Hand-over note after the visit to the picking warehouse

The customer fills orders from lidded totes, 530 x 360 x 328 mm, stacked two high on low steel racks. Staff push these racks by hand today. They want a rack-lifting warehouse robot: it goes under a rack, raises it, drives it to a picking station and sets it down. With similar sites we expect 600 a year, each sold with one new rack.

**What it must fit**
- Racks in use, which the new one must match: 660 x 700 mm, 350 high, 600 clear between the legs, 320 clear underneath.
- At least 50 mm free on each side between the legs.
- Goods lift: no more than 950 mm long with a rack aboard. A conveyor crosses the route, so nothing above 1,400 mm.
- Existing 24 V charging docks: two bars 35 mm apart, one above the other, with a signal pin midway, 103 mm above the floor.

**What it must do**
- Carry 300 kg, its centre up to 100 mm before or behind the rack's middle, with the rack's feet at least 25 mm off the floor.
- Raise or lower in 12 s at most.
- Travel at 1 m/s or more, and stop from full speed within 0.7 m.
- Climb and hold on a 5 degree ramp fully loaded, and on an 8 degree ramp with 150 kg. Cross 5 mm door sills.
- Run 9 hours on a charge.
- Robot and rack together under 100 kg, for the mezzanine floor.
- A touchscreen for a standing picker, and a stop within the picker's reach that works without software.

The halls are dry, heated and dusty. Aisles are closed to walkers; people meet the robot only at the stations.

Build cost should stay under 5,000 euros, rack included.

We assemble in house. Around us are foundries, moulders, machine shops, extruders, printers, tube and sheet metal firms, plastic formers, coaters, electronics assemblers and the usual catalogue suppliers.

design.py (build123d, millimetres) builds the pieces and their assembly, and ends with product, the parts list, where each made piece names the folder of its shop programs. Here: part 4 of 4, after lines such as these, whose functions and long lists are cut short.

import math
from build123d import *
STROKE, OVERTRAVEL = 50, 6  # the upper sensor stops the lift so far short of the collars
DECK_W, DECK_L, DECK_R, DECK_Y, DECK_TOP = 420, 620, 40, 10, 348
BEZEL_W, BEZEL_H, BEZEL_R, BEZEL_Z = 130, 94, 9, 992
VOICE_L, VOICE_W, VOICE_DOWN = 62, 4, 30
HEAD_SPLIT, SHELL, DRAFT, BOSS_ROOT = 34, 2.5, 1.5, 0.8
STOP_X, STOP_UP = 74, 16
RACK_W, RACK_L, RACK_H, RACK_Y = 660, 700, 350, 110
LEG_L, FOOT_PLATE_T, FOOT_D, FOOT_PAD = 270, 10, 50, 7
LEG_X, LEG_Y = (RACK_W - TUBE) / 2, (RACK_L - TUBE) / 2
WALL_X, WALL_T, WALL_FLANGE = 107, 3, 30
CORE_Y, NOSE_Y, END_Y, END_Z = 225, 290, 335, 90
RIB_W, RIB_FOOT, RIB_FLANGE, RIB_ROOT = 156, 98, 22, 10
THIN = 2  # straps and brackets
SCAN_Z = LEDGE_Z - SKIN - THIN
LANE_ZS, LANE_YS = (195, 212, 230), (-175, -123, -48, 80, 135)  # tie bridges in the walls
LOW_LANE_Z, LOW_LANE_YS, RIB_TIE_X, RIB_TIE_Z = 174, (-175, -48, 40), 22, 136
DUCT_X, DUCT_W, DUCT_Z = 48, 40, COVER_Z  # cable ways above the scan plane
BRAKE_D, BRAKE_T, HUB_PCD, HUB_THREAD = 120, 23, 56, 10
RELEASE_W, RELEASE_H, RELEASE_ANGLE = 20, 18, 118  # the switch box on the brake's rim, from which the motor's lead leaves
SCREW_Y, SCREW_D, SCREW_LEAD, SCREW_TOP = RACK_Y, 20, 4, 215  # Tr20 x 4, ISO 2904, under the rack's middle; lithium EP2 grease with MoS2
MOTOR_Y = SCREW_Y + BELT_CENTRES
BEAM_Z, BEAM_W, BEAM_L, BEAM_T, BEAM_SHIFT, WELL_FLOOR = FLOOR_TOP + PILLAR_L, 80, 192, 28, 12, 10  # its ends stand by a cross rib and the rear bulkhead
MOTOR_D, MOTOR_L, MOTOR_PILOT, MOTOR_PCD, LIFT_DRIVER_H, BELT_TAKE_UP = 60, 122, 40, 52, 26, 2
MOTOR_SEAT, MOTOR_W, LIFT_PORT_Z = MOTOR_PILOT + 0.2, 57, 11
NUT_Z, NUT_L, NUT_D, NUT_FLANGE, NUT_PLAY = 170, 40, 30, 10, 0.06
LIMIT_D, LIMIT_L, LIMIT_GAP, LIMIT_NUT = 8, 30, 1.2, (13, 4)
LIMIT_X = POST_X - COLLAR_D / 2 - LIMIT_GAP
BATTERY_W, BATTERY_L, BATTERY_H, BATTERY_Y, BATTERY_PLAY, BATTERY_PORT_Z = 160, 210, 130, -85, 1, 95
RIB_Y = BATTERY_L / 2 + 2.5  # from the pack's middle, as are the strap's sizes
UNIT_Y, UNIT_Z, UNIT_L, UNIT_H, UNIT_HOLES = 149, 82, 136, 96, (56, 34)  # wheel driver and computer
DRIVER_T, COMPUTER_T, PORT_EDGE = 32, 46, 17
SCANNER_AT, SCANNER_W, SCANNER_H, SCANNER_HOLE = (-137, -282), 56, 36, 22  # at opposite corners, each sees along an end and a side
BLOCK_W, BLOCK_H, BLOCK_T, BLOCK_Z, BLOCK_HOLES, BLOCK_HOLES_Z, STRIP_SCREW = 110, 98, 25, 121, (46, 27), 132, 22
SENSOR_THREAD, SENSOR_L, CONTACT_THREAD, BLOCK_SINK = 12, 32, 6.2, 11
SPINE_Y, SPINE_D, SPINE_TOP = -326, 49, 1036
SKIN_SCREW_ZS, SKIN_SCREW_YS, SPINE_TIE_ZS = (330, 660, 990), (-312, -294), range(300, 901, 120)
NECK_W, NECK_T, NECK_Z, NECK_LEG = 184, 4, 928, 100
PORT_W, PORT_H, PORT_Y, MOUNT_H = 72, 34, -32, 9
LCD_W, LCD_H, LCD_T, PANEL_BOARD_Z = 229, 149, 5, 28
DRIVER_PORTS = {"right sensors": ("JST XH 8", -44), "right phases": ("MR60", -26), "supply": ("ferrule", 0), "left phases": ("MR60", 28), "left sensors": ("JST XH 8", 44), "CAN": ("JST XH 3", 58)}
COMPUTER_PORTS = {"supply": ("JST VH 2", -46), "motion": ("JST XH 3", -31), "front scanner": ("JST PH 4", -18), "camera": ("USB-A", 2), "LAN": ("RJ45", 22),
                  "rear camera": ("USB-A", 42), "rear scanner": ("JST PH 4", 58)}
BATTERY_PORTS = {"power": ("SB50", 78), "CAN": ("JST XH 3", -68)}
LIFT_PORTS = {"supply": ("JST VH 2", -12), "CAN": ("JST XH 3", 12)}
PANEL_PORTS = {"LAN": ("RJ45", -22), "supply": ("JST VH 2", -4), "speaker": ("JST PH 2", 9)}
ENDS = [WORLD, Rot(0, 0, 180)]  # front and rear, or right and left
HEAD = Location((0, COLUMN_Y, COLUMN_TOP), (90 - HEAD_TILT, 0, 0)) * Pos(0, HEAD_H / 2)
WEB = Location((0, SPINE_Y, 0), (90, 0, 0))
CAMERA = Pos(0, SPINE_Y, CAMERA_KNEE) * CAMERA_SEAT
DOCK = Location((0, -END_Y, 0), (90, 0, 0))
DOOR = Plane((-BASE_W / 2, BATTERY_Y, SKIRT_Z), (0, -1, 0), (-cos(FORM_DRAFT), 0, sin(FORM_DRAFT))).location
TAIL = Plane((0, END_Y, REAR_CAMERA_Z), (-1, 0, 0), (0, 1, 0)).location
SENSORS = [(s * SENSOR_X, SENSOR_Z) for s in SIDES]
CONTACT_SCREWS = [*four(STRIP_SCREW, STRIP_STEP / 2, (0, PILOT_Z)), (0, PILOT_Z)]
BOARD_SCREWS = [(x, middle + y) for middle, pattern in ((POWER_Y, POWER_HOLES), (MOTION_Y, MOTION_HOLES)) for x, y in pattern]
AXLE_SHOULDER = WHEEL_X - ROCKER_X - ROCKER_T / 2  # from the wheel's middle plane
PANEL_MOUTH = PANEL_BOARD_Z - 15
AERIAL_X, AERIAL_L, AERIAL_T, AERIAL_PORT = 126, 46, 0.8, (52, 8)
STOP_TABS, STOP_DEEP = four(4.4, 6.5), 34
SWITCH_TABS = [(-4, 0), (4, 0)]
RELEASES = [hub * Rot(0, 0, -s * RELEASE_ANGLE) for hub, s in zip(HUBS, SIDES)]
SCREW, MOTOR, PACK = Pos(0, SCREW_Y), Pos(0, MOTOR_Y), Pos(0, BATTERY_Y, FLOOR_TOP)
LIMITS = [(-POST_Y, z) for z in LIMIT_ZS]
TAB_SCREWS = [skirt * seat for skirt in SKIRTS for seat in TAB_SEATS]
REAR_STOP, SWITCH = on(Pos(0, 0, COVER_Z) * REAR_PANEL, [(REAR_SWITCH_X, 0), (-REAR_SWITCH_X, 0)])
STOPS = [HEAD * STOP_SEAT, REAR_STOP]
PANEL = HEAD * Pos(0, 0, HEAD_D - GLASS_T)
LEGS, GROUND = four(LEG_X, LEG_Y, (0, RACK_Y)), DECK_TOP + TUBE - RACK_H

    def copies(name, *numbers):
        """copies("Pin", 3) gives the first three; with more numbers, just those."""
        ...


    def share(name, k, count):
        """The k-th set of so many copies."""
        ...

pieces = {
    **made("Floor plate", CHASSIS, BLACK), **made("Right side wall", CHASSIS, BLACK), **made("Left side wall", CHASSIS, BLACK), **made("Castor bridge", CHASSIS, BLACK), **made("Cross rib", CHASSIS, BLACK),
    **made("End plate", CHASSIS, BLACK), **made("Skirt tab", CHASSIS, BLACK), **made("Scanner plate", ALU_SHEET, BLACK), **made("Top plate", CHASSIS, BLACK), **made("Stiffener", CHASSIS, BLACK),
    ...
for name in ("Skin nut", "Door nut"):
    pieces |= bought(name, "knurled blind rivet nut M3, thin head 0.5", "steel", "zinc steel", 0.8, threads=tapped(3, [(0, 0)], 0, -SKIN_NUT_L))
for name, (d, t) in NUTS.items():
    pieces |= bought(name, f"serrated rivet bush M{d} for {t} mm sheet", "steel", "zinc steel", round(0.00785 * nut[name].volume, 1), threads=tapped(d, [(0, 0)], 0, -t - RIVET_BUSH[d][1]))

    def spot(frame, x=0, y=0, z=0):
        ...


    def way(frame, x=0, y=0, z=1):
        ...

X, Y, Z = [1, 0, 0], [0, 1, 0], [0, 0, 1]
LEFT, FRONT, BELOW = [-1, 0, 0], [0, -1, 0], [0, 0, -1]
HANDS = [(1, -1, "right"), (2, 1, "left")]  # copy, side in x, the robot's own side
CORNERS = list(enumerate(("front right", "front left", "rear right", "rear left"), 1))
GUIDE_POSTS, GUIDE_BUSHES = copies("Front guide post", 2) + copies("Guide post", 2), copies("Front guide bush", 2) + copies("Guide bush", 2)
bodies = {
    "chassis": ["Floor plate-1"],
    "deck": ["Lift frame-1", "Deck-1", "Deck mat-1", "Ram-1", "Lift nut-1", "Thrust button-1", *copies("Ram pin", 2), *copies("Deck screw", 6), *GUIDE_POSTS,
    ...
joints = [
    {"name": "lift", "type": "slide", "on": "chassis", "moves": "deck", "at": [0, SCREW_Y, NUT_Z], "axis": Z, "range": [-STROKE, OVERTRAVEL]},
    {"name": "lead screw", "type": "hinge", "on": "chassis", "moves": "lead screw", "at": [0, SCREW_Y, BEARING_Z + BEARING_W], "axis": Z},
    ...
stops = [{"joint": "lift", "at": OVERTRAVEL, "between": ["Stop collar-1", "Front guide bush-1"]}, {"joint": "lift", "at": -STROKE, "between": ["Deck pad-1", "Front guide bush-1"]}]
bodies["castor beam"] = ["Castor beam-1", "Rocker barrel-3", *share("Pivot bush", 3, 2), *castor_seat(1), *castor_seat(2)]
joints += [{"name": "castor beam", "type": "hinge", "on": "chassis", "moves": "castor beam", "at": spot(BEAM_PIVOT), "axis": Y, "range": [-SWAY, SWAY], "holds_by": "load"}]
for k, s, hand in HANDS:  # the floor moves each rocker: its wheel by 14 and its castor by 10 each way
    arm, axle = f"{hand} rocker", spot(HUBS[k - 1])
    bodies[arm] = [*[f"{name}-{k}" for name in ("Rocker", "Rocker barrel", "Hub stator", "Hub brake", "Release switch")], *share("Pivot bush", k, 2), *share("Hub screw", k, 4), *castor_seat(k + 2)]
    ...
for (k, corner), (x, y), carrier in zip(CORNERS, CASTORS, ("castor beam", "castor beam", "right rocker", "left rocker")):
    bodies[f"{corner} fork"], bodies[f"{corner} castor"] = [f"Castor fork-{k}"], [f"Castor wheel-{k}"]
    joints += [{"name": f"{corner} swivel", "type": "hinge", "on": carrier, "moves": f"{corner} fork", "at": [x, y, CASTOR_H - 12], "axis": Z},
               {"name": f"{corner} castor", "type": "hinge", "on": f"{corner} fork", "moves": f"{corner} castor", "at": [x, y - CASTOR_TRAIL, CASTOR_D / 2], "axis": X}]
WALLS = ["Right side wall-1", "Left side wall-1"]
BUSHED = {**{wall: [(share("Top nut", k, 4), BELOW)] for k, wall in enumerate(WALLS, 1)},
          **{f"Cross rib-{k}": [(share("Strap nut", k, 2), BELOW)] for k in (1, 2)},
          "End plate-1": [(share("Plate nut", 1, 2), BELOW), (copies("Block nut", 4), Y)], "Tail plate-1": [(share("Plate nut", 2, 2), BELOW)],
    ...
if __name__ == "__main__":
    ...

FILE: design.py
    joins = [
        # MIG welds of the chassis, the rockers, the castor beam, the top plate, the spine and the rack
        *[["Floor plate-1", c, "weld"] for c in (*WALLS, "Rear bulkhead-1", *copies("Cross rib", 2), *copies("Skirt tab", 4))],
        *[[wall, c, "weld"] for k, wall in enumerate(WALLS, 1) for c in ("Castor bridge-1", "Rear bulkhead-1", *copies("Cross rib", 2), "End plate-1", "Tail plate-1", "Pivot axle-1", f"Buffer lug-{k}")],
        ["Rear bulkhead-1", "Pivot axle-1", "weld"], *[[f"Rocker-{k}", c, "weld"] for k in (1, 2) for c in (f"Rocker barrel-{k}", f"Castor pad-{k + 2}")],
        *[["Castor beam-1", c, "weld"] for c in ("Rocker barrel-3", *copies("Castor pad", 2))],
        ["Spine-1", "Column foot-1", "weld"], *[["Top plate-1", c, "weld"] for c in copies("Stiffener", 2)],
        *[[side, c, "weld"] for side in copies("Rack side", 2) for c in (*copies("Rack end", 2), "Rack cross-1")],
        *[[f"Rack bearer-{k}", c, "weld"] for k in range(1, 5) for c in ("Rack cross-1", f"Rack end-{(k + 1) // 2}")],
        *[[f"Rack leg-{k}", c, "weld"] for k in range(1, 5) for c in (f"Rack end-{(k + 1) // 2}", f"Rack side-{2 - k % 2}", f"Rack rail-{2 - k % 2}", f"Foot plate-{k}")],
        *[[f"Pivot bush-{k}", f"Rocker barrel-{(k + 1) // 2}", "press"] for k in range(1, 7)], *[[c, "Pivot fork-1", "press"] for c in copies("Fork dowel", 2)],
        *[[c, "Lift frame-1", "press"] for c in copies("Ram pin", 2)], ["Thrust button-1", "Ram-1", "glue"],
        *[[c, sheet, "press"] for sheet, sets in BUSHED.items() for bushes, _ in sets for c in bushes],  # the press beds the serrations and rivets the spigot flush
        *[[c, "Battery strap-1", "press"] for c in copies("Board standoff", len(BOARD_SCREWS))],  # self-clinching: the sheet flows into an undercut
        *[[c, "Head back-1", "press"] for c in copies("Mount insert", 4)], *[[c, "Head frame-1", "press"] for c in copies("Frame insert", 4)],  # knurled and set hot
        *[[f"Edge trim-{k}", f"Scanner plate-{k}", "glue"] for k in (1, 2)],
        *[[f"Deck pad-{k}", post, "press"] for k, post in enumerate(GUIDE_POSTS, 1)],
        *[[c, "Head frame-1", "glue"] for c in ("Panel front-1", *copies("Aerial", 2))],
        ["Display-1", "Panel front-1", "glue"], ["Panel board-1", "Display-1", "glue"],  # one bought panel, whose board comes screwed to its display
        ["Deck mat-1", "Deck-1", "glue"], *[[c, "Battery strap-1", "glue"] for c in copies("Battery pad", 2)], ["Speaker-1", "Camera bracket-1", "glue"],
        ["Camera hood-1", "Bezel-1", "glue"], ["Window-1", "Rear skirt-1", "glue"], ["Nut pad-1", "Bearing cap-1", "glue"],
        *[["Tote-1", c, "rests"] for c in ("Rack cross-1", *copies("Rack bearer", 4))], ["Tote-2", "Tote-1", "rests"]]

    # ------------------------------------------------------------ order of assembly
    def put(what, source=None, travel=40, **more):
        return {"put": [what] if isinstance(what, str) else what, **({"from": source, "travel": travel} if source else {}), **more}

    def group(name, source, travel, *steps, **more):
        return [{"group": name, "steps": list(steps)}, put("@" + name, source, travel, **more)]

    def bushed(sheet):
        return [put(sheet), *[put(bushes, side, 12) for bushes, side in BUSHED[sheet]]]

    def lowered(sheets, travel):
        """Sheets of the chassis get their bushes at the press, and then go into the welding jig."""
        return [step for sheet in sheets for step in group(sheet.lower(), Z, travel, *bushed(sheet))]

    def stop_button(k):
        at = STOPS[k - 1]
        return [put([f"Stop body-{k}", f"Stop head-{k}"], way(at)), put(f"Panel nut-{k}", way(at, z=-1), 15), put(f"Stop contacts-{k}", way(at, z=-1), 15)]

    def castor(k):
        return [put([f"Castor plate-{k}", f"Castor fork-{k}", f"Castor wheel-{k}"], BELOW, 100), put(share("Castor screw", k, 4), BELOW, 100)]

    def wheel_unit(k, s, hand):
        steps = [put(f"Rocker-{k}"), put(f"Rocker barrel-{k}", [s, 0, 0]), put(f"Castor pad-{k + 2}", BELOW), put(f"Pivot bush-{2 * k - 1}", X), put(f"Pivot bush-{2 * k}", LEFT),
                 put([f"{name}-{k}" for name in ("Hub stator", "Hub rotor", "Tyre", "Hub brake", "Brake lever", "Release switch")], [s, 0, 0]), put(share("Hub screw", k, 4), [-s, 0, 0]), *castor(k + 2)]
        return [{"group": f"{hand} wheel unit", "steps": steps},
                *[put(what, path=[[s * out, 0, 0], [0, 0, 56], [s * 120, 0, 0]]) for what, out in ((f"@{hand} wheel unit", 42), (f"Axle washer-{k}", 10), (f"Axle screw-{k}", 25))]]

    def scanner_unit(k, s):
        steps = [*bushed(f"Scanner plate-{k}"), put([f"Laser scanner-{k}", f"Edge trim-{k}"], Z, 70), put(share("Scanner screw", k, 4), BELOW)]
        return [{"group": f"scanner {k}", "steps": steps}, put(f"@scanner {k}", path=[[0, 0, 4], [0, s * 400, 0]])]

    FACING, BEHIND = way(HEAD), way(HEAD, z=-1)
    order = [
        put("Floor plate-1"), *lowered(copies("Cross rib", 2), 40), put("Rear bulkhead-1", Z), *lowered(WALLS, 150), *lowered(["End plate-1", "Tail plate-1"], 200),
        put("Castor bridge-1", BELOW, 110), put("Pivot axle-1", X, 400), put("Buffer lug-1", LEFT), put("Buffer lug-2", X), *lowered(copies("Skirt tab", 4), 250),
        put(copies("Buffer", 2), Z), put(copies("Buffer", 3, 4, 5, 6), BELOW, 25), put(copies("Buffer screw", 2), BELOW), put(copies("Bridge screw", 2), Z, 90),
        *[put(f"Buffer screw-{k + 2}", path=[[0, 0, 20], [s * 120, 0, 0]]) for k, s, _ in HANDS],
        put(["Wheel driver-1", "Computer-1"], Z, 240), put(copies("Unit screw", 4), LEFT), put(copies("Unit screw", 5, 6, 7, 8), X),
        *[step for hand in HANDS for step in wheel_unit(*hand)],
        *group("front castors", BELOW, 110,
               put("Castor beam-1"), put("Rocker barrel-3", Y), put(copies("Castor pad", 2), BELOW), put("Pivot bush-5", FRONT), put("Pivot bush-6", Y),
               *group("fork", Z, 60, put("Pivot fork-1"), put(copies("Fork dowel", 2), Z)), put("Pivot pin-1", Y, 80), put("Circlip-1", FRONT), put("Circlip-2", Y), *castor(1), *castor(2)),
        put(copies("Fork screw", 4), Z), put("Depth camera-2", Y), put(copies("Tail screw", 2), FRONT),
        *[step for k in (1, 2) for step in group(f"limit sensor {k}", None, None, put(f"Limit sensor-{k}"), put(f"Sensor nut-{k}", LEFT), path=[[26, 0, 0], [0, -30, 0], [0, 0, 190]])],
        put(copies("Sensor nut", 3, 4), LEFT), put(copies("Pillar", 2), Y, 30), put(copies("Pillar", 3, 4), Z, 250),
        *group("lift drive", None, None,
               # The lock nut is tightened on the bench, before the screw goes into the beam.
               put("Lift beam-1"), *group("screw", Z, 80, put("Lead screw-1"), *[put([f"Bearing outer ring-{k}", f"Bearing inner ring-{k}"], BELOW, 65) for k in (2, 1)],
                                          put("Bearing spacer-1", BELOW), put("Lock nut-1", BELOW)),
               put("Bearing cap-1", Z, 130), put(copies("Cap screw", 4), Z), put("Nut pad-1", Z, 120), put(["Lift motor-1", "Lift motor shaft-1", "Lift driver-1"], Z, 190), put(copies("Motor screw", 4), BELOW, 60),
               put(copies("Key", 2), X),
               *group("belt", BELOW, 40, put(["Screw pulley-1", "Motor pulley-1"]), put("Belt-1", in_place="wound")),  # the belt is endless, and is looped over both pulleys
               put(copies("Set screw", 2), X),
               *group("ram", Z, 70, put("Ram-1"), put("Thrust button-1", Z), put("Lift nut-1", BELOW), put(copies("Flange screw", 4), BELOW), lead=SCREW_LEAD, at=[0, SCREW_Y, NUT_Z]),
               path=[[0, 0, 66], [0, RIB_FLANGE, 0], [0, 0, 200]]),
        put(copies("Pillar screw", 4), BELOW, 70), put("Belt lid-1", BELOW), put(copies("Belt lid screw", 4), BELOW),
        *group("strap", Z, 250, put("Battery strap-1"), put(copies("Board standoff", len(BOARD_SCREWS)), BELOW), put(copies("Battery pad", 2), BELOW), put(["Power board-1", "Motion board-1"], Z), put(copies("Board screw", len(BOARD_SCREWS)), Z)),
        put(copies("Strap screw", 4), Z, 130),
        *group("contacts", FRONT, 60, put("Contact block-1"), put(copies("Contact sleeve", 5), Y), put([*copies("Charging strip", 2), "Pilot contact-1", *copies("Dock receiver", 2)], FRONT), put(copies("Contact screw", 5), Y)),
        put(copies("Block screw", 4), FRONT),
        *scanner_unit(1, -1), *scanner_unit(2, 1),
        put(copies("Plate screw", 4), Z, 70),
        *group("front skirt", FRONT, 400, *bushed("Front skirt-1")), *group("rear skirt", Y, 400, *bushed("Rear skirt-1"), put("Window-1", FRONT)), put(copies("Ledge screw", 8), Z),
        *[put(f"Tab screw-{k}", way(at)) for k, at in enumerate(TAB_SCREWS, 1)],
        *group("top plate", Z, 90, put("Top plate-1"), put(copies("Stiffener", 2), BELOW)), put([*copies("Top screw", 8), *copies("Brace screw", 4)], Z), put(copies("Cover standoff", 16), Z),
        *[step for k, corner in CORNERS for step in group(f"{corner} guide", Z, 150, put(GUIDE_POSTS[k - 1]), put(f"Stop collar-{k}", BELOW), put(f"Collar screw-{k}", BELOW),
                                                          put(GUIDE_BUSHES[k - 1], Z, 190), put(f"Deck pad-{k}", Z))],
        *group("spine", Z, 80, *bushed("Spine-1"), put("Column foot-1", BELOW)), put(copies("Column screw", 6), Z),
        *group("cover", Z, 820, put("Top cover-1"), *stop_button(2), put("Power switch-1", way(SWITCH)), put("Panel nut-3", way(SWITCH, z=-1))), put(copies("Cover screw", 8), Z),
        *group("camera", FRONT, 60, *bushed("Camera bracket-1"), put("Depth camera-1", way(CAMERA)), put(copies("Camera screw", 2), way(CAMERA, z=-1)), put("Speaker-1", FRONT)), put(copies("Web screw", 2), Y, 60),
        *group("column front", FRONT, 80, put("Bezel-1"), put("Camera hood-1", Y), put("Column front-1", Y), put(copies("Bezel screw", 2), Y)),
        put(copies("Skin screw", 3), LEFT), put(copies("Skin screw", 4, 5, 6), X),
        *group("head back", Z, 150, put("Head back-1"), put(copies("Mount insert", 4), BEHIND), *stop_button(1), put("Head bracket-1", BEHIND), put(copies("Mount screw", 4), BEHIND)),
        put(copies("Neck screw", 4), Y, 60),
        *group("screen", FACING, 60, put("Head frame-1"), put([*copies("Frame insert", 4), *copies("Aerial", 2)], BEHIND), put(["Panel front-1", "Display-1", "Panel board-1"], FACING, 60)),
        put(copies("Head screw", 4), BEHIND, 50),
        put("Column back-1", Y, 80), put(copies("Skin screw", 7, 8, 9), LEFT), put(copies("Skin screw", 10, 11, 12), X),
        put(["Front lid-1", "Rear lid-1"], Z, 70), put(copies("Lid screw", 8), Z),
        # The posts line their guides up, whose screws then go in through the lift frame.
        *group("lift frame", Z, 70, put("Lift frame-1"), put(copies("Ram pin", 2), BELOW)), put(copies("Post screw", 4), Z), put(copies("Bushing screw", 16), Z, 90),
        put("Deck-1", Z), put(copies("Deck screw", 6), Z), put("Deck mat-1", Z),
        # The battery goes in last, by the way it is changed.
        put("Battery-1", LEFT, 320), put("Battery keeper-1", LEFT, 150), put(copies("Thumb screw", 2), Z, 20), put("Battery door-1", way(DOOR)), put(copies("Door screw", 4), way(DOOR)),
        *group("rack", Y, 700,
               put("Rack cross-1"), put(copies("Rack bearer", 4), Z), put(copies("Rack end", 2), Z), put(copies("Rack side", 2), Z), put(copies("Rack leg", 4), BELOW),
               put("Rack rail-1", LEFT), put("Rack rail-2", X), put(copies("Foot plate", 4), BELOW),
               *[step for k, corner in CORNERS for step in group(f"{corner} foot", BELOW, 50, put([f"Rack foot-{k}", f"Foot pad-{k}"]), put(f"Foot nut-{k}", Z, 50))]),
        put("Tote-1", Z), put("Tote-2", Z)]

    # ------------------------------------------------------------ wiring
    # Rails, all from the battery (24 V 30 Ah, own 40 A protection), whose plug behind the side door isolates the robot, through J1 of the power board:
    #   VMOT     24 V 35 A   behind the 40 A maxi fuse and the 100 A DC contactors K1 and K2 in series; J2 and 10 mm2 to the wheel driver (30 A, 60 A for seconds),
    #                        7.5 A fuse and J3 to the lift driver (5 A, only while the wheels stand)
    #   VBRAKE   24 V 2 A    behind K1 and a resettable fuse; J9 and J10 to the brakes (1 A each to lift, 0.25 A to hold)
    #   VSW      24 V 2 A    behind a 3 A fuse of its own and the power switch (J7); it feeds both converters, and outlasts the maxi fuse
    #   +12V_PC  12 V 3 A    J5 to the computer, whose own 5 V feed both scanners and both depth cameras
    #   +12V     12 V 3 A    J6 to the touch panel and the stop loops; a 0.5 A resettable fuse and J8 to the motion board, which makes 5 V and 3.3 V
    #   CHARGE   29 V 5.5 A  from the dock's contacts through J4, a 10 A fuse and a diode into the battery
    # Hub motors: phases (MR60), Hall sensors and encoder (XH 8) on the wheel driver. Lift motor: its own driver.
    # CAN links the motion board to both drivers, and to the battery, which reports charge, current and temperature.
    # Limit sensors and docking receivers: motion board J5 and J6. Scanners, cameras, touch panel and motion board: ports of the computer.
    # Each contactor's coil is fed through one contact of the head's stop button and one of the rear button, so either button drops both.
    # The left brake's release switch lies in loop A and the right one's in loop B: with either brake released by hand, the motors get no power.
    # It is a stop of category 0, without software: each channel also cuts the brakes' current, as does any loss of power, and their springs close them.
    def plug(board, ref):
        return {"board": f"{board} board-1", "ref": ref}

    def wire_end(copy, by, at, out, **more):
        return {"on": copy, "by": by, "at": list(at), "out": out, **more}

    def driver(port, **more):
        return wire_end("Wheel driver-1", DRIVER_PORTS[port][0], (WALL_X - DRIVER_T + PORT_EDGE, UNIT_Y + DRIVER_PORTS[port][1], UNIT_Z + UNIT_H / 2), Z, row=X, **more)

    def computer(port):
        return wire_end("Computer-1", COMPUTER_PORTS[port][0], (COMPUTER_T - PORT_EDGE - WALL_X, UNIT_Y + COMPUTER_PORTS[port][1], UNIT_Z + UNIT_H / 2), Z, row=X)

    def lift(port):
        return wire_end("Lift driver-1", LIFT_PORTS[port][0], (MOTOR_W / 2, MOTOR_Y + LIFT_PORTS[port][1], BEAM_Z + WELL_FLOOR + MOTOR_L + LIFT_PORT_Z), X, row=Y)

    def panel(port):
        return wire_end("Panel board-1", PANEL_PORTS[port][0], spot(HEAD, PANEL_PORTS[port][1], PORT_Y, PANEL_MOUTH), BEHIND, row=X, after="@screen")

    def tabs(copy, frame, places, **more):
        return wire_end(copy, "spade 2.8", spot(frame, z=-STOP_DEEP), way(frame, z=-1), pins={str(k): spot(frame, x, y, -STOP_DEEP) for k, (x, y) in enumerate(places, 1)}, **more)

    def wall_ties(side, lane, stations, d):
        """Ties round a bundle d across, named t0 to t4 from the front."""
        return {f"t{k}": {"tie": WALLS[side > 0], "at": [side * (WALL_X - d / 2 - 0.3), LANE_YS[k], LANE_ZS[lane]], "along": Y} for k in stations}

    def low_ties(side, stations, d):
        """The same in the lowest lane, named u0 to u2."""
        return {f"u{k}": {"tie": WALLS[side > 0], "at": [side * (WALL_X - d / 2 - 0.3), LOW_LANE_YS[k], LOW_LANE_Z], "along": Y} for k in stations}

    def breakout(at, along):
        return {"at": list(at), "along": list(along)}

    def braided(*via):
        return {"via": list(via), "cover": "braid"}

    def cable(kind, d, start, finish, nets, pin=1, amps=0.05):
        """Its cores run from this pin onward at the start, and from pin 1 onward at the finish."""
        colours = ("brown", "black", "blue", "white", "green", "yellow", "grey", "pink")
        return {"kind": kind, "d": d, "from": start, "to": finish, "cores": [[net, str(pin + k), str(1 + k), colours[k], amps] for k, net in enumerate(nets)]}

    def harness(name, after, ends, holds, runs, wires=(), cables=()):
        return {"name": name, "after": after, "ends": ends, "holds": holds, "runs": runs, "wires": [list(wire) for wire in wires], "cables": list(cables)}

    def hub_lead(k, s, hand, socket, loop, holds, runs):
        """It swings in a slot of its wall, beside the wires that go from brake and release switch to the power board."""
        signals = [f"{hand.upper()}_{net}" for net in ("5V", "0V", "HALL_U", "HALL_V", "HALL_W", "A", "B", "NTC")]
        ends = {"hub": wire_end(f"Release switch-{k}", "mould", spot(RELEASES[k - 1], (BRAKE_D + RELEASE_H) / 2, 0, AXLE_SHOULDER), [-s, 0, 0]), "brake": plug("Power", socket),
                **{port: driver(f"{hand} {port}", keyed=f"{hand} marker sleeve, and the lead's length") for port in ("phases", "sensors")}}
        return harness(f"Hub motor {hand}", BASE_WIRED, ends, {**low_ties(s, [1, 2], 4.2), **holds},
                       [*runs, ["hub", 100, [s * 88, 72, 160], "u2", 90, [s * 96, -4, 172], "u1", 90, [s * 92, -92, 202], "brake"]],
                       [*[(f"{hand.upper()}_{phase}", f"hub.{pin}", f"phases.{pin}", f"AWG14 {colour} silicone", 15) for pin, phase, colour in zip((1, 2, 3), "UVW", ("yellow", "green", "blue"))],
                        *[(net, f"hub.{11 + pin}", f"brake.{pin}", f"AWG22 {colour} silicone", amps)
                          for pin, (net, colour, amps) in enumerate((("VBRAKE", "red", 1), ("BRAKE_LOW", "white", 1), (f"HAND_{loop}", "yellow", COIL), (f"STOP_{loop}", "orange", COIL)), 1)]],
                       [cable("8x0.08 screened robot cable", 3.6, "hub", "sensors", signals, 4)])

    def battery(port):
        return wire_end("Battery-1", BATTERY_PORTS[port][0], spot(PACK, -BATTERY_W / 2, BATTERY_PORTS[port][1], BATTERY_PORT_Z), LEFT, row=Y, after="Battery-1")

    def scanner(k):
        return wire_end(f"Laser scanner-{k}", "JST PH 4", spot(ENDS[k - 1], *SCANNER_AT, SCAN_Z + THIN), BELOW, row=X)

    def bus(ref):
        return {**plug("Motion", ref), "keyed": "all three are on one bus"}

    def bus_cable(start, finish):
        return cable("3x0.14 screened twisted cable", 3.2, start, finish, ("CAN_H", "CAN_L", "GND"))

    def scanner_cable(k):
        return cable("4x0.14 screened cable", 3.2, "port", "scanner", [f"SCAN{k}_{net}" for net in ("5V", "0V", "TX", "RX")], amps=0.4)

    BASE_WIRED, COIL = "@scanner 2", 0.3  # amps of a contactor's coil
    LINK = ("+12V_FUSED>+12V", "GND", "SENSE_DOCK", "SENSE_BAT", "SENSE_A", "SENSE_B", "SENSE_BUS", "ENABLE_A", "ENABLE_B", "RELEASE")
    harnesses = [
        harness("Board link", "@strap", {name.lower(): {**plug(name, ref), "keyed": "wired pin to pin, so it works either way round"} for name, ref in (("Power", "J8"), ("Motion", "J1"))}, {},
                [["power", 65, [0, -146, 205], "motion"]],
                [(net, f"power.{pin}", f"motion.{pin}", "AWG26 " + {LINK[0]: "red", "GND": "black"}.get(net, "white"), 0.1) for pin, net in enumerate(LINK, 1)]),
        harness("Charging", "@contacts",
                {"board": plug("Power", "J4"), **{name: wire_end(f"Contact screw-{k}", "ring M4", spot(DOCK, *CONTACT_SCREWS[k - 1]), Z, row=Y, after=f"Contact screw-{k}") for name, k in (("minus", 2), ("plus", 3), ("pilot", 5))}},
                {"fan": breakout((-30, -277, 154), (-0.7, 0.65, 0.3)), **low_ties(-1, [0], 8.5)},
                [["plus", 70, "fan"], ["minus", 125, [20, -327, 135], "fan"], ["pilot", 90, [0, -327, 135], "fan"], braided("fan", 148, [-98, -228, 160], "u0", 92, [-88, -130, 200], "board")],
                [("CHARGE", "plus.1", "board.3", "AWG16 red silicone", 5.5), ("GND", "minus.1", "board.1", "AWG16 black silicone", 5.5), ("PILOT", "pilot.1", "board.2", "AWG20 white silicone", 0.01)]),
        harness("Docking receivers", "@contacts",
                {"board": {**plug("Motion", "J6"), "fitted_in_place": True}, **{hand: wire_end(f"Dock receiver-{k}", "lead", spot(DOCK, *SENSORS[k - 1], BLOCK_T - SENSOR_L), Y) for k, _, hand in HANDS}},
                {"fan": breakout((22, -275, 172), (0.2, 0.8, 0.5))},
                [["right", 69, "fan"], ["left", 58, "fan"], ["fan", 100, [28, -222, 200], "board"]],
                cables=[cable("3x0.14 cable", 2.8, "board", hand, ("+5V", f"DOCK_{hand.upper()}", "GND"), 3 * k - 2) for k, _, hand in HANDS]),
        harness("Limit sensors", BASE_WIRED,
                {"board": plug("Motion", "J5"), **{name: wire_end(f"Limit sensor-{k + 1}", "lead", (LIMIT_L - LIMIT_X, *LIMITS[k]), X) for k, name in enumerate(("low", "high"))}},
                {"fan": breakout((-85, -200, 194), (0.4, 0.4, 0.8))},
                [["low", 120, [-86, -213, 125], [-91, -211, 165], "fan"], ["high", 59, [-88, -204, 167], "fan"], ["fan", 54, "board"]],
                cables=[cable("3x0.14 cable", 2.8, "board", name, ("+12V", f"LIMIT_{name.upper()}", "GND"), pin) for name, pin in (("low", 1), ("high", 4))]),
        hub_lead(*HANDS[1], "J9", "A", wall_ties(1, 1, [4], 10), [braided("hub", 156, [74, 88, 180], "t4"), ["t4", 95, "phases"], ["t4", 115, "sensors"]]),
        hub_lead(*HANDS[0], "J10", "B",
                 {**{f"r{k}": {"tie": "Cross rib-2", "at": [s * RIB_TIE_X, BATTERY_Y + RIB_Y + THIN + 5, RIB_TIE_Z], "along": X} for k, s, _ in HANDS}, **wall_ties(1, 0, [3], 10)},
                 [braided("hub", 143, [-75, 62, 135], "r1", 45, "r2", 140, [62, 42, 145], [88, 48, 185], "t3"), ["t3", 80, "phases"], ["t3", 80, "sensors"]]),
        harness("Motor supply", BASE_WIRED, {"bus": {**plug("Power", "J2"), "out": Y}, "fused": plug("Power", "J3"), "wheels": driver("supply", pitch=11.5), "lift": lift("supply")},
                wall_ties(1, 1, [3], 15),
                [braided("bus", 87, "t3"), ["t3", 116, "wheels"], ["fused", 145, [85, 5, 218], "t3"], ["t3", 135, [75, 125, 232], "lift"]],
                [("VMOT", "bus.1", "wheels.2", "10 mm2 red silicone", 30), ("GND", "bus.2", "wheels.1", "10 mm2 black silicone", 30),
                 ("VLIFT", "fused.2", "lift.1", "AWG18 red silicone", 5), ("GND", "fused.1", "lift.2", "AWG18 black silicone", 5)]),

        harness("CAN", BASE_WIRED, {"a": bus("J2"), "b": bus("J3"), "wheels": driver("CAN"), "lift": lift("CAN")}, wall_ties(1, 2, [1, 2, 3, 4], 7),
                [["a", 125, [65, -182, 225], "t1"], ["b", 115, [65, -167, 222], "t1"], ["t1", 76, "t2", 129, "t3", 56, "t4", 140, "wheels"], ["t4", 115, "lift"]],
                cables=[bus_cable("a", "wheels"), bus_cable("b", "lift")]),
        harness("Battery data", BASE_WIRED, {"board": bus("J8"), "pack": battery("CAN")},
                {"upright": {"by": "tape", "on": "Scanner plate-1", "at": [-12, 0.8 - CORE_Y, 222], "along": X}, "wall": {"by": "tape", "on": WALLS[0], "at": [1.8 - WALL_X, -148, 190], "along": [0, 0.4, -0.9]}},
                [["board", 95, "upright", 150, [-80, -185, 230], "wall", 80, "pack"]], cables=[bus_cable("board", "pack")]),
        harness("Computer", BASE_WIRED,
                {"power": plug("Power", "J5"), "motion": plug("Motion", "J4"), "scanner": scanner(1), "supply": computer("supply"), "serial": computer("motion"), "port": computer("front scanner")},
                {"plate": {"by": "tape", "on": "Scanner plate-1", "at": [-90, -245, SCAN_Z - 1.8], "along": Y}, **wall_ties(-1, 1, [0], 3.5), **wall_ties(-1, 1, [1, 2, 3], 7)},
                [["scanner", 100, [-108, -280, 172], "plate", 80, "t0", 53, "t1", 76, "t2", 129, "t3", 115, "port"], ["motion", 135, [-62, -190, 224], "t1"], ["power", 65, "t2"], ["t3", 100, "supply"], ["t3", 105, "serial"]],
                [("+12V_PC", "power.1", "supply.1", "AWG20 red", 2.1), ("GND", "power.2", "supply.2", "AWG20 black", 2.1)],
                [cable("3x0.14 screened cable", 3, "motion", "serial", ("TX>RX", "RX>TX", "GND")), scanner_cable(1)]),
        harness("Rear scanner", BASE_WIRED, {"scanner": scanner(2), "port": computer("rear scanner")},
                {f"p{k}": {"by": "tape", "on": "Scanner plate-2", "at": [x, 265, SCAN_Z - 1.8], "along": X} for k, x in enumerate((55, -20))},
                [["scanner", 110, [108, 280, 172], "p0", 76, "p1", 130, [-70, 230, 185], "port"]], cables=[scanner_cable(2)]),
        harness("Rear camera", BASE_WIRED, {"camera": wire_end("Depth camera-2", "USB-C", spot(TAIL), FRONT, row=X, after="Depth camera-2"), "port": {**computer("rear camera"), "keyed": "either USB port serves"}},
                {"plate": {"by": "tape", "on": "Scanner plate-2", "at": [-22, 240, SCAN_Z - 1.9], "along": [0.6, 0.8, 0]}},
                [["camera", 100, "plate", 100, "port"]], cables=[{"kind": "USB cable", "d": 3.5, "from": "port", "to": "camera", "amps": 0.5}]),
        harness("Rear panel", BASE_WIRED, {"board": plug("Power", "J7"), "stop": tabs("Stop contacts-2", REAR_STOP, STOP_TABS), "switch": tabs("Power switch-1", SWITCH, SWITCH_TABS)},
                {**wall_ties(-1, 0, [2, 3, 4], 5.5), "fan": breakout((-DUCT_X, CORE_Y + 10, 248), Y)},
                [braided("board", 70, [-88, -72, 206], "t2", 129, "t3", 56, "t4", 146, [-98, 180, 205], [-65, 205, 240], "fan"), ["fan", 150, [20, 250, 252], "stop"], ["fan", 95, [-38, 262, 243], "switch"]],
                [*[(net, f"board.{pin}", f"stop.{pin}", f"AWG22 {'yellow' if pin < 3 else 'orange'}", COIL) for pin, net in enumerate(("LOOP_A", "HAND_A", "LOOP_B", "HAND_B"), 1)],
                 ("VSW", "board.5", "switch.1", "AWG22 brown", 2), ("VLOGIC", "board.6", "switch.2", "AWG22 red", 2)]),
        harness("Column", "@spine",
                {"lan": computer("LAN"), "usb": computer("camera"), "power": plug("Power", "J6"), "screen": panel("LAN"), "supply": panel("supply"),
                 "stop": tabs("Stop contacts-1", STOPS[0], STOP_TABS, after="@head back"), "camera": wire_end("Depth camera-1", "USB-C", spot(CAMERA, z=THIN), way(CAMERA, z=-1), row=X, after="@camera")},
                {**wall_ties(-1, 2, [1, 2, 3, 4], 7), "foot": breakout((-DUCT_X - 4, -200, 248), Y), "neck": breakout((-20, -290, 1035), Z),
                 "shell": {"by": "tape", "on": "Head back-1", "at": spot(HEAD, STOP_X, -4, SHELL + 2), "along": way(HEAD, 0, 1, 0), "after": "@head back"},
                 **{f"s{k}": {"tie": "Spine-1", "at": [-DUCT_X, SPINE_Y + THIN + 5, z], "along": Z} for k, z in enumerate(SPINE_TIE_ZS)}},
                [["lan", 105, "t4", 56, "t3", 129, "t2", 76, "t1", 105, "foot"], ["usb", 95, "t4"], ["power", 105, "foot"], braided("foot", 148, [-DUCT_X, -255, 248], [-DUCT_X, -302, 263], "s0", 121, "s1", 121, "s2", 121, "s3", 121, "s4", 121, "s5"),
                 ["s5", 150, [-5, -284, 975], "camera"], ["s5", 145, [-45, -305, 980], "neck", 64, "screen"], ["neck", 80, "supply"], ["neck", 150, spot(HEAD, 25, PORT_Y - 8, -5), spot(HEAD, 50, PORT_Y, 12), "shell", 56, "stop"]],
                [("+12V", "power.4", "supply.1", "AWG20 red", 1), ("GND", "power.1", "supply.2", "AWG20 black", 1), ("+12V", "power.5", "stop.1", "AWG22 yellow", COIL),
                 ("LOOP_A", "power.2", "stop.2", "AWG22 yellow", COIL), ("+12V", "power.6", "stop.3", "AWG22 orange", COIL), ("LOOP_B", "power.3", "stop.4", "AWG22 orange", COIL)],
                [{"kind": "Cat6 slim patch cable", "d": 3.8, "from": "lan", "to": "screen"}, {"kind": "USB cable", "d": 3.5, "from": "usb", "to": "camera", "amps": 0.5}]),
        harness("Battery lead", "@strap", {"pack": battery("power"), "board": {**plug("Power", "J1"), "out": LEFT}}, {},
                [["pack", 140, [-145, -3, 155], "board"]],
                [("VBAT", "pack.1", "board.2", "10 mm2 red silicone", 39), ("GND", "pack.2", "board.1", "10 mm2 black silicone", 39)]),
        harness("Speaker", "@screen", {"speaker": wire_end("Speaker-1", "lead", spot(WEB, 0, BEZEL_Z - VOICE_DOWN, THIN), Y, row=X, pitch=1.2), "panel": panel("speaker")},
                {"neck": {"by": "tape", "on": "Head bracket-1", "at": [32, SPINE_Y + THIN + NECK_T + 1.2, 1020], "along": Z}},
                [["speaker", 80, [18, -310, 978], "neck", 105, [20, -298, 1075], "panel"]],
                [("SPEAKER+", "speaker.1", "panel.1", "AWG26 red", 0.5), ("SPEAKER-", "speaker.2", "panel.2", "AWG26 black", 0.5)]),
        *[harness(f"Aerial {hand}", "Panel board-1",
                  {"aerial": wire_end(f"Aerial-{k}", "lead", spot(PANEL, s * AERIAL_X, AERIAL_PORT[1], -SHELL - AERIAL_T), way(HEAD, -0.6 * s, 0, -0.8)),
                   "board": wire_end("Panel board-1", "U.FL", spot(HEAD, s * AERIAL_PORT[0], AERIAL_PORT[1], PANEL_BOARD_Z), BEHIND, exit=[s, 0, 0])}, {},
                  [["aerial", 80, spot(HEAD, s * 95, AERIAL_PORT[1], 22), "board"]], cables=[{"kind": "coax", "d": 1.13, "from": "aerial", "to": "board"}]) for k, s, hand in HANDS]]

    SWIVELS = [f"{corner} swivel" for _, corner in CORNERS]
    product = {
        "name": "Rack-lifting warehouse robot",
        "yearly": 600,
        "pieces": pieces, "bodies": bodies, "joins": joins, "joints": joints, "stops": stops, "order": order, "harnesses": harnesses,
        "couples": [{"follows": "lead screw", "drive": "lift", "ratio": -360 / SCREW_LEAD, "between": ["Lead screw-1", "Lift nut-1"]},
                    {"follows": "lift motor", "drive": "lead screw", "between": ["Motor pulley-1", "Screw pulley-1"], "belt": "Belt-1"}],
        "rolls": {"along": FRONT, "wheels": [*[[f"{hand} wheel", f"Tyre-{k}"] for k, _, hand in HANDS], *[[f"{corner} castor", f"Castor wheel-{k}"] for k, corner in CORNERS]]},
        # The lift needs 3.4 kN, or 4.1 kN with the load 100 off centre (4.7 kN on dry guides). At 35% efficiency the belt's 8.3 N m at the screw give 4.5 kN, and the motor's 10.8 N m give 5.9 kN.
        # The gap under the deck is open, and the scanners do not see it. It is still 25 wide when the rack lands, and from there only the deck's own 140 N close it,
        # at 5 mm a second. The screw runs 5 past the lower sensor's signal; if that signal is missing when the screw has made its turns, the lift rises again.
        "drives": [*[{"joint": f"{hand} wheel", "by": [f"Hub stator-{k}", f"Hub rotor-{k}"], "rated": 20, "peak": 40, "speed": 810, "brake": True} for k, _, hand in HANDS],
                   {"joint": "lift", "by": ["Lift motor-1", "Lift motor shaft-1"], "rated": 4500, "peak": 5900, "speed": 5}],
        "tools": [{"on": "Deck mat-1", "at": [0, RACK_Y, DECK_TOP], "payload_kg": 300}],
        "carries": [{"on": ["Deck mat-1"], "newtons": 2940}],
        "show": [{"move": {"roll": -400}, "seconds": 1.2},
                 {"move": {"lift": -GROUND}, "seconds": 0.8}, {"move": {"lift": -STROKE, "rack": STROKE - GROUND}, "seconds": 0.7},
                 {"move": {"lift": -GROUND, "rack": 0}, "seconds": 0.7}, {"move": {"lift": 0}, "seconds": 0.8},
                 {"move": {"roll": -300, **dict.fromkeys(SWIVELS, 180)}, "seconds": 0.6}, {"move": {"roll": 400}, "seconds": 1.6}],
        "spec": {"grams": 88000, "size": [2 * LEG_X + FOOT_D, None, 1240], "volts": 24, "run_hours": 9},
    }
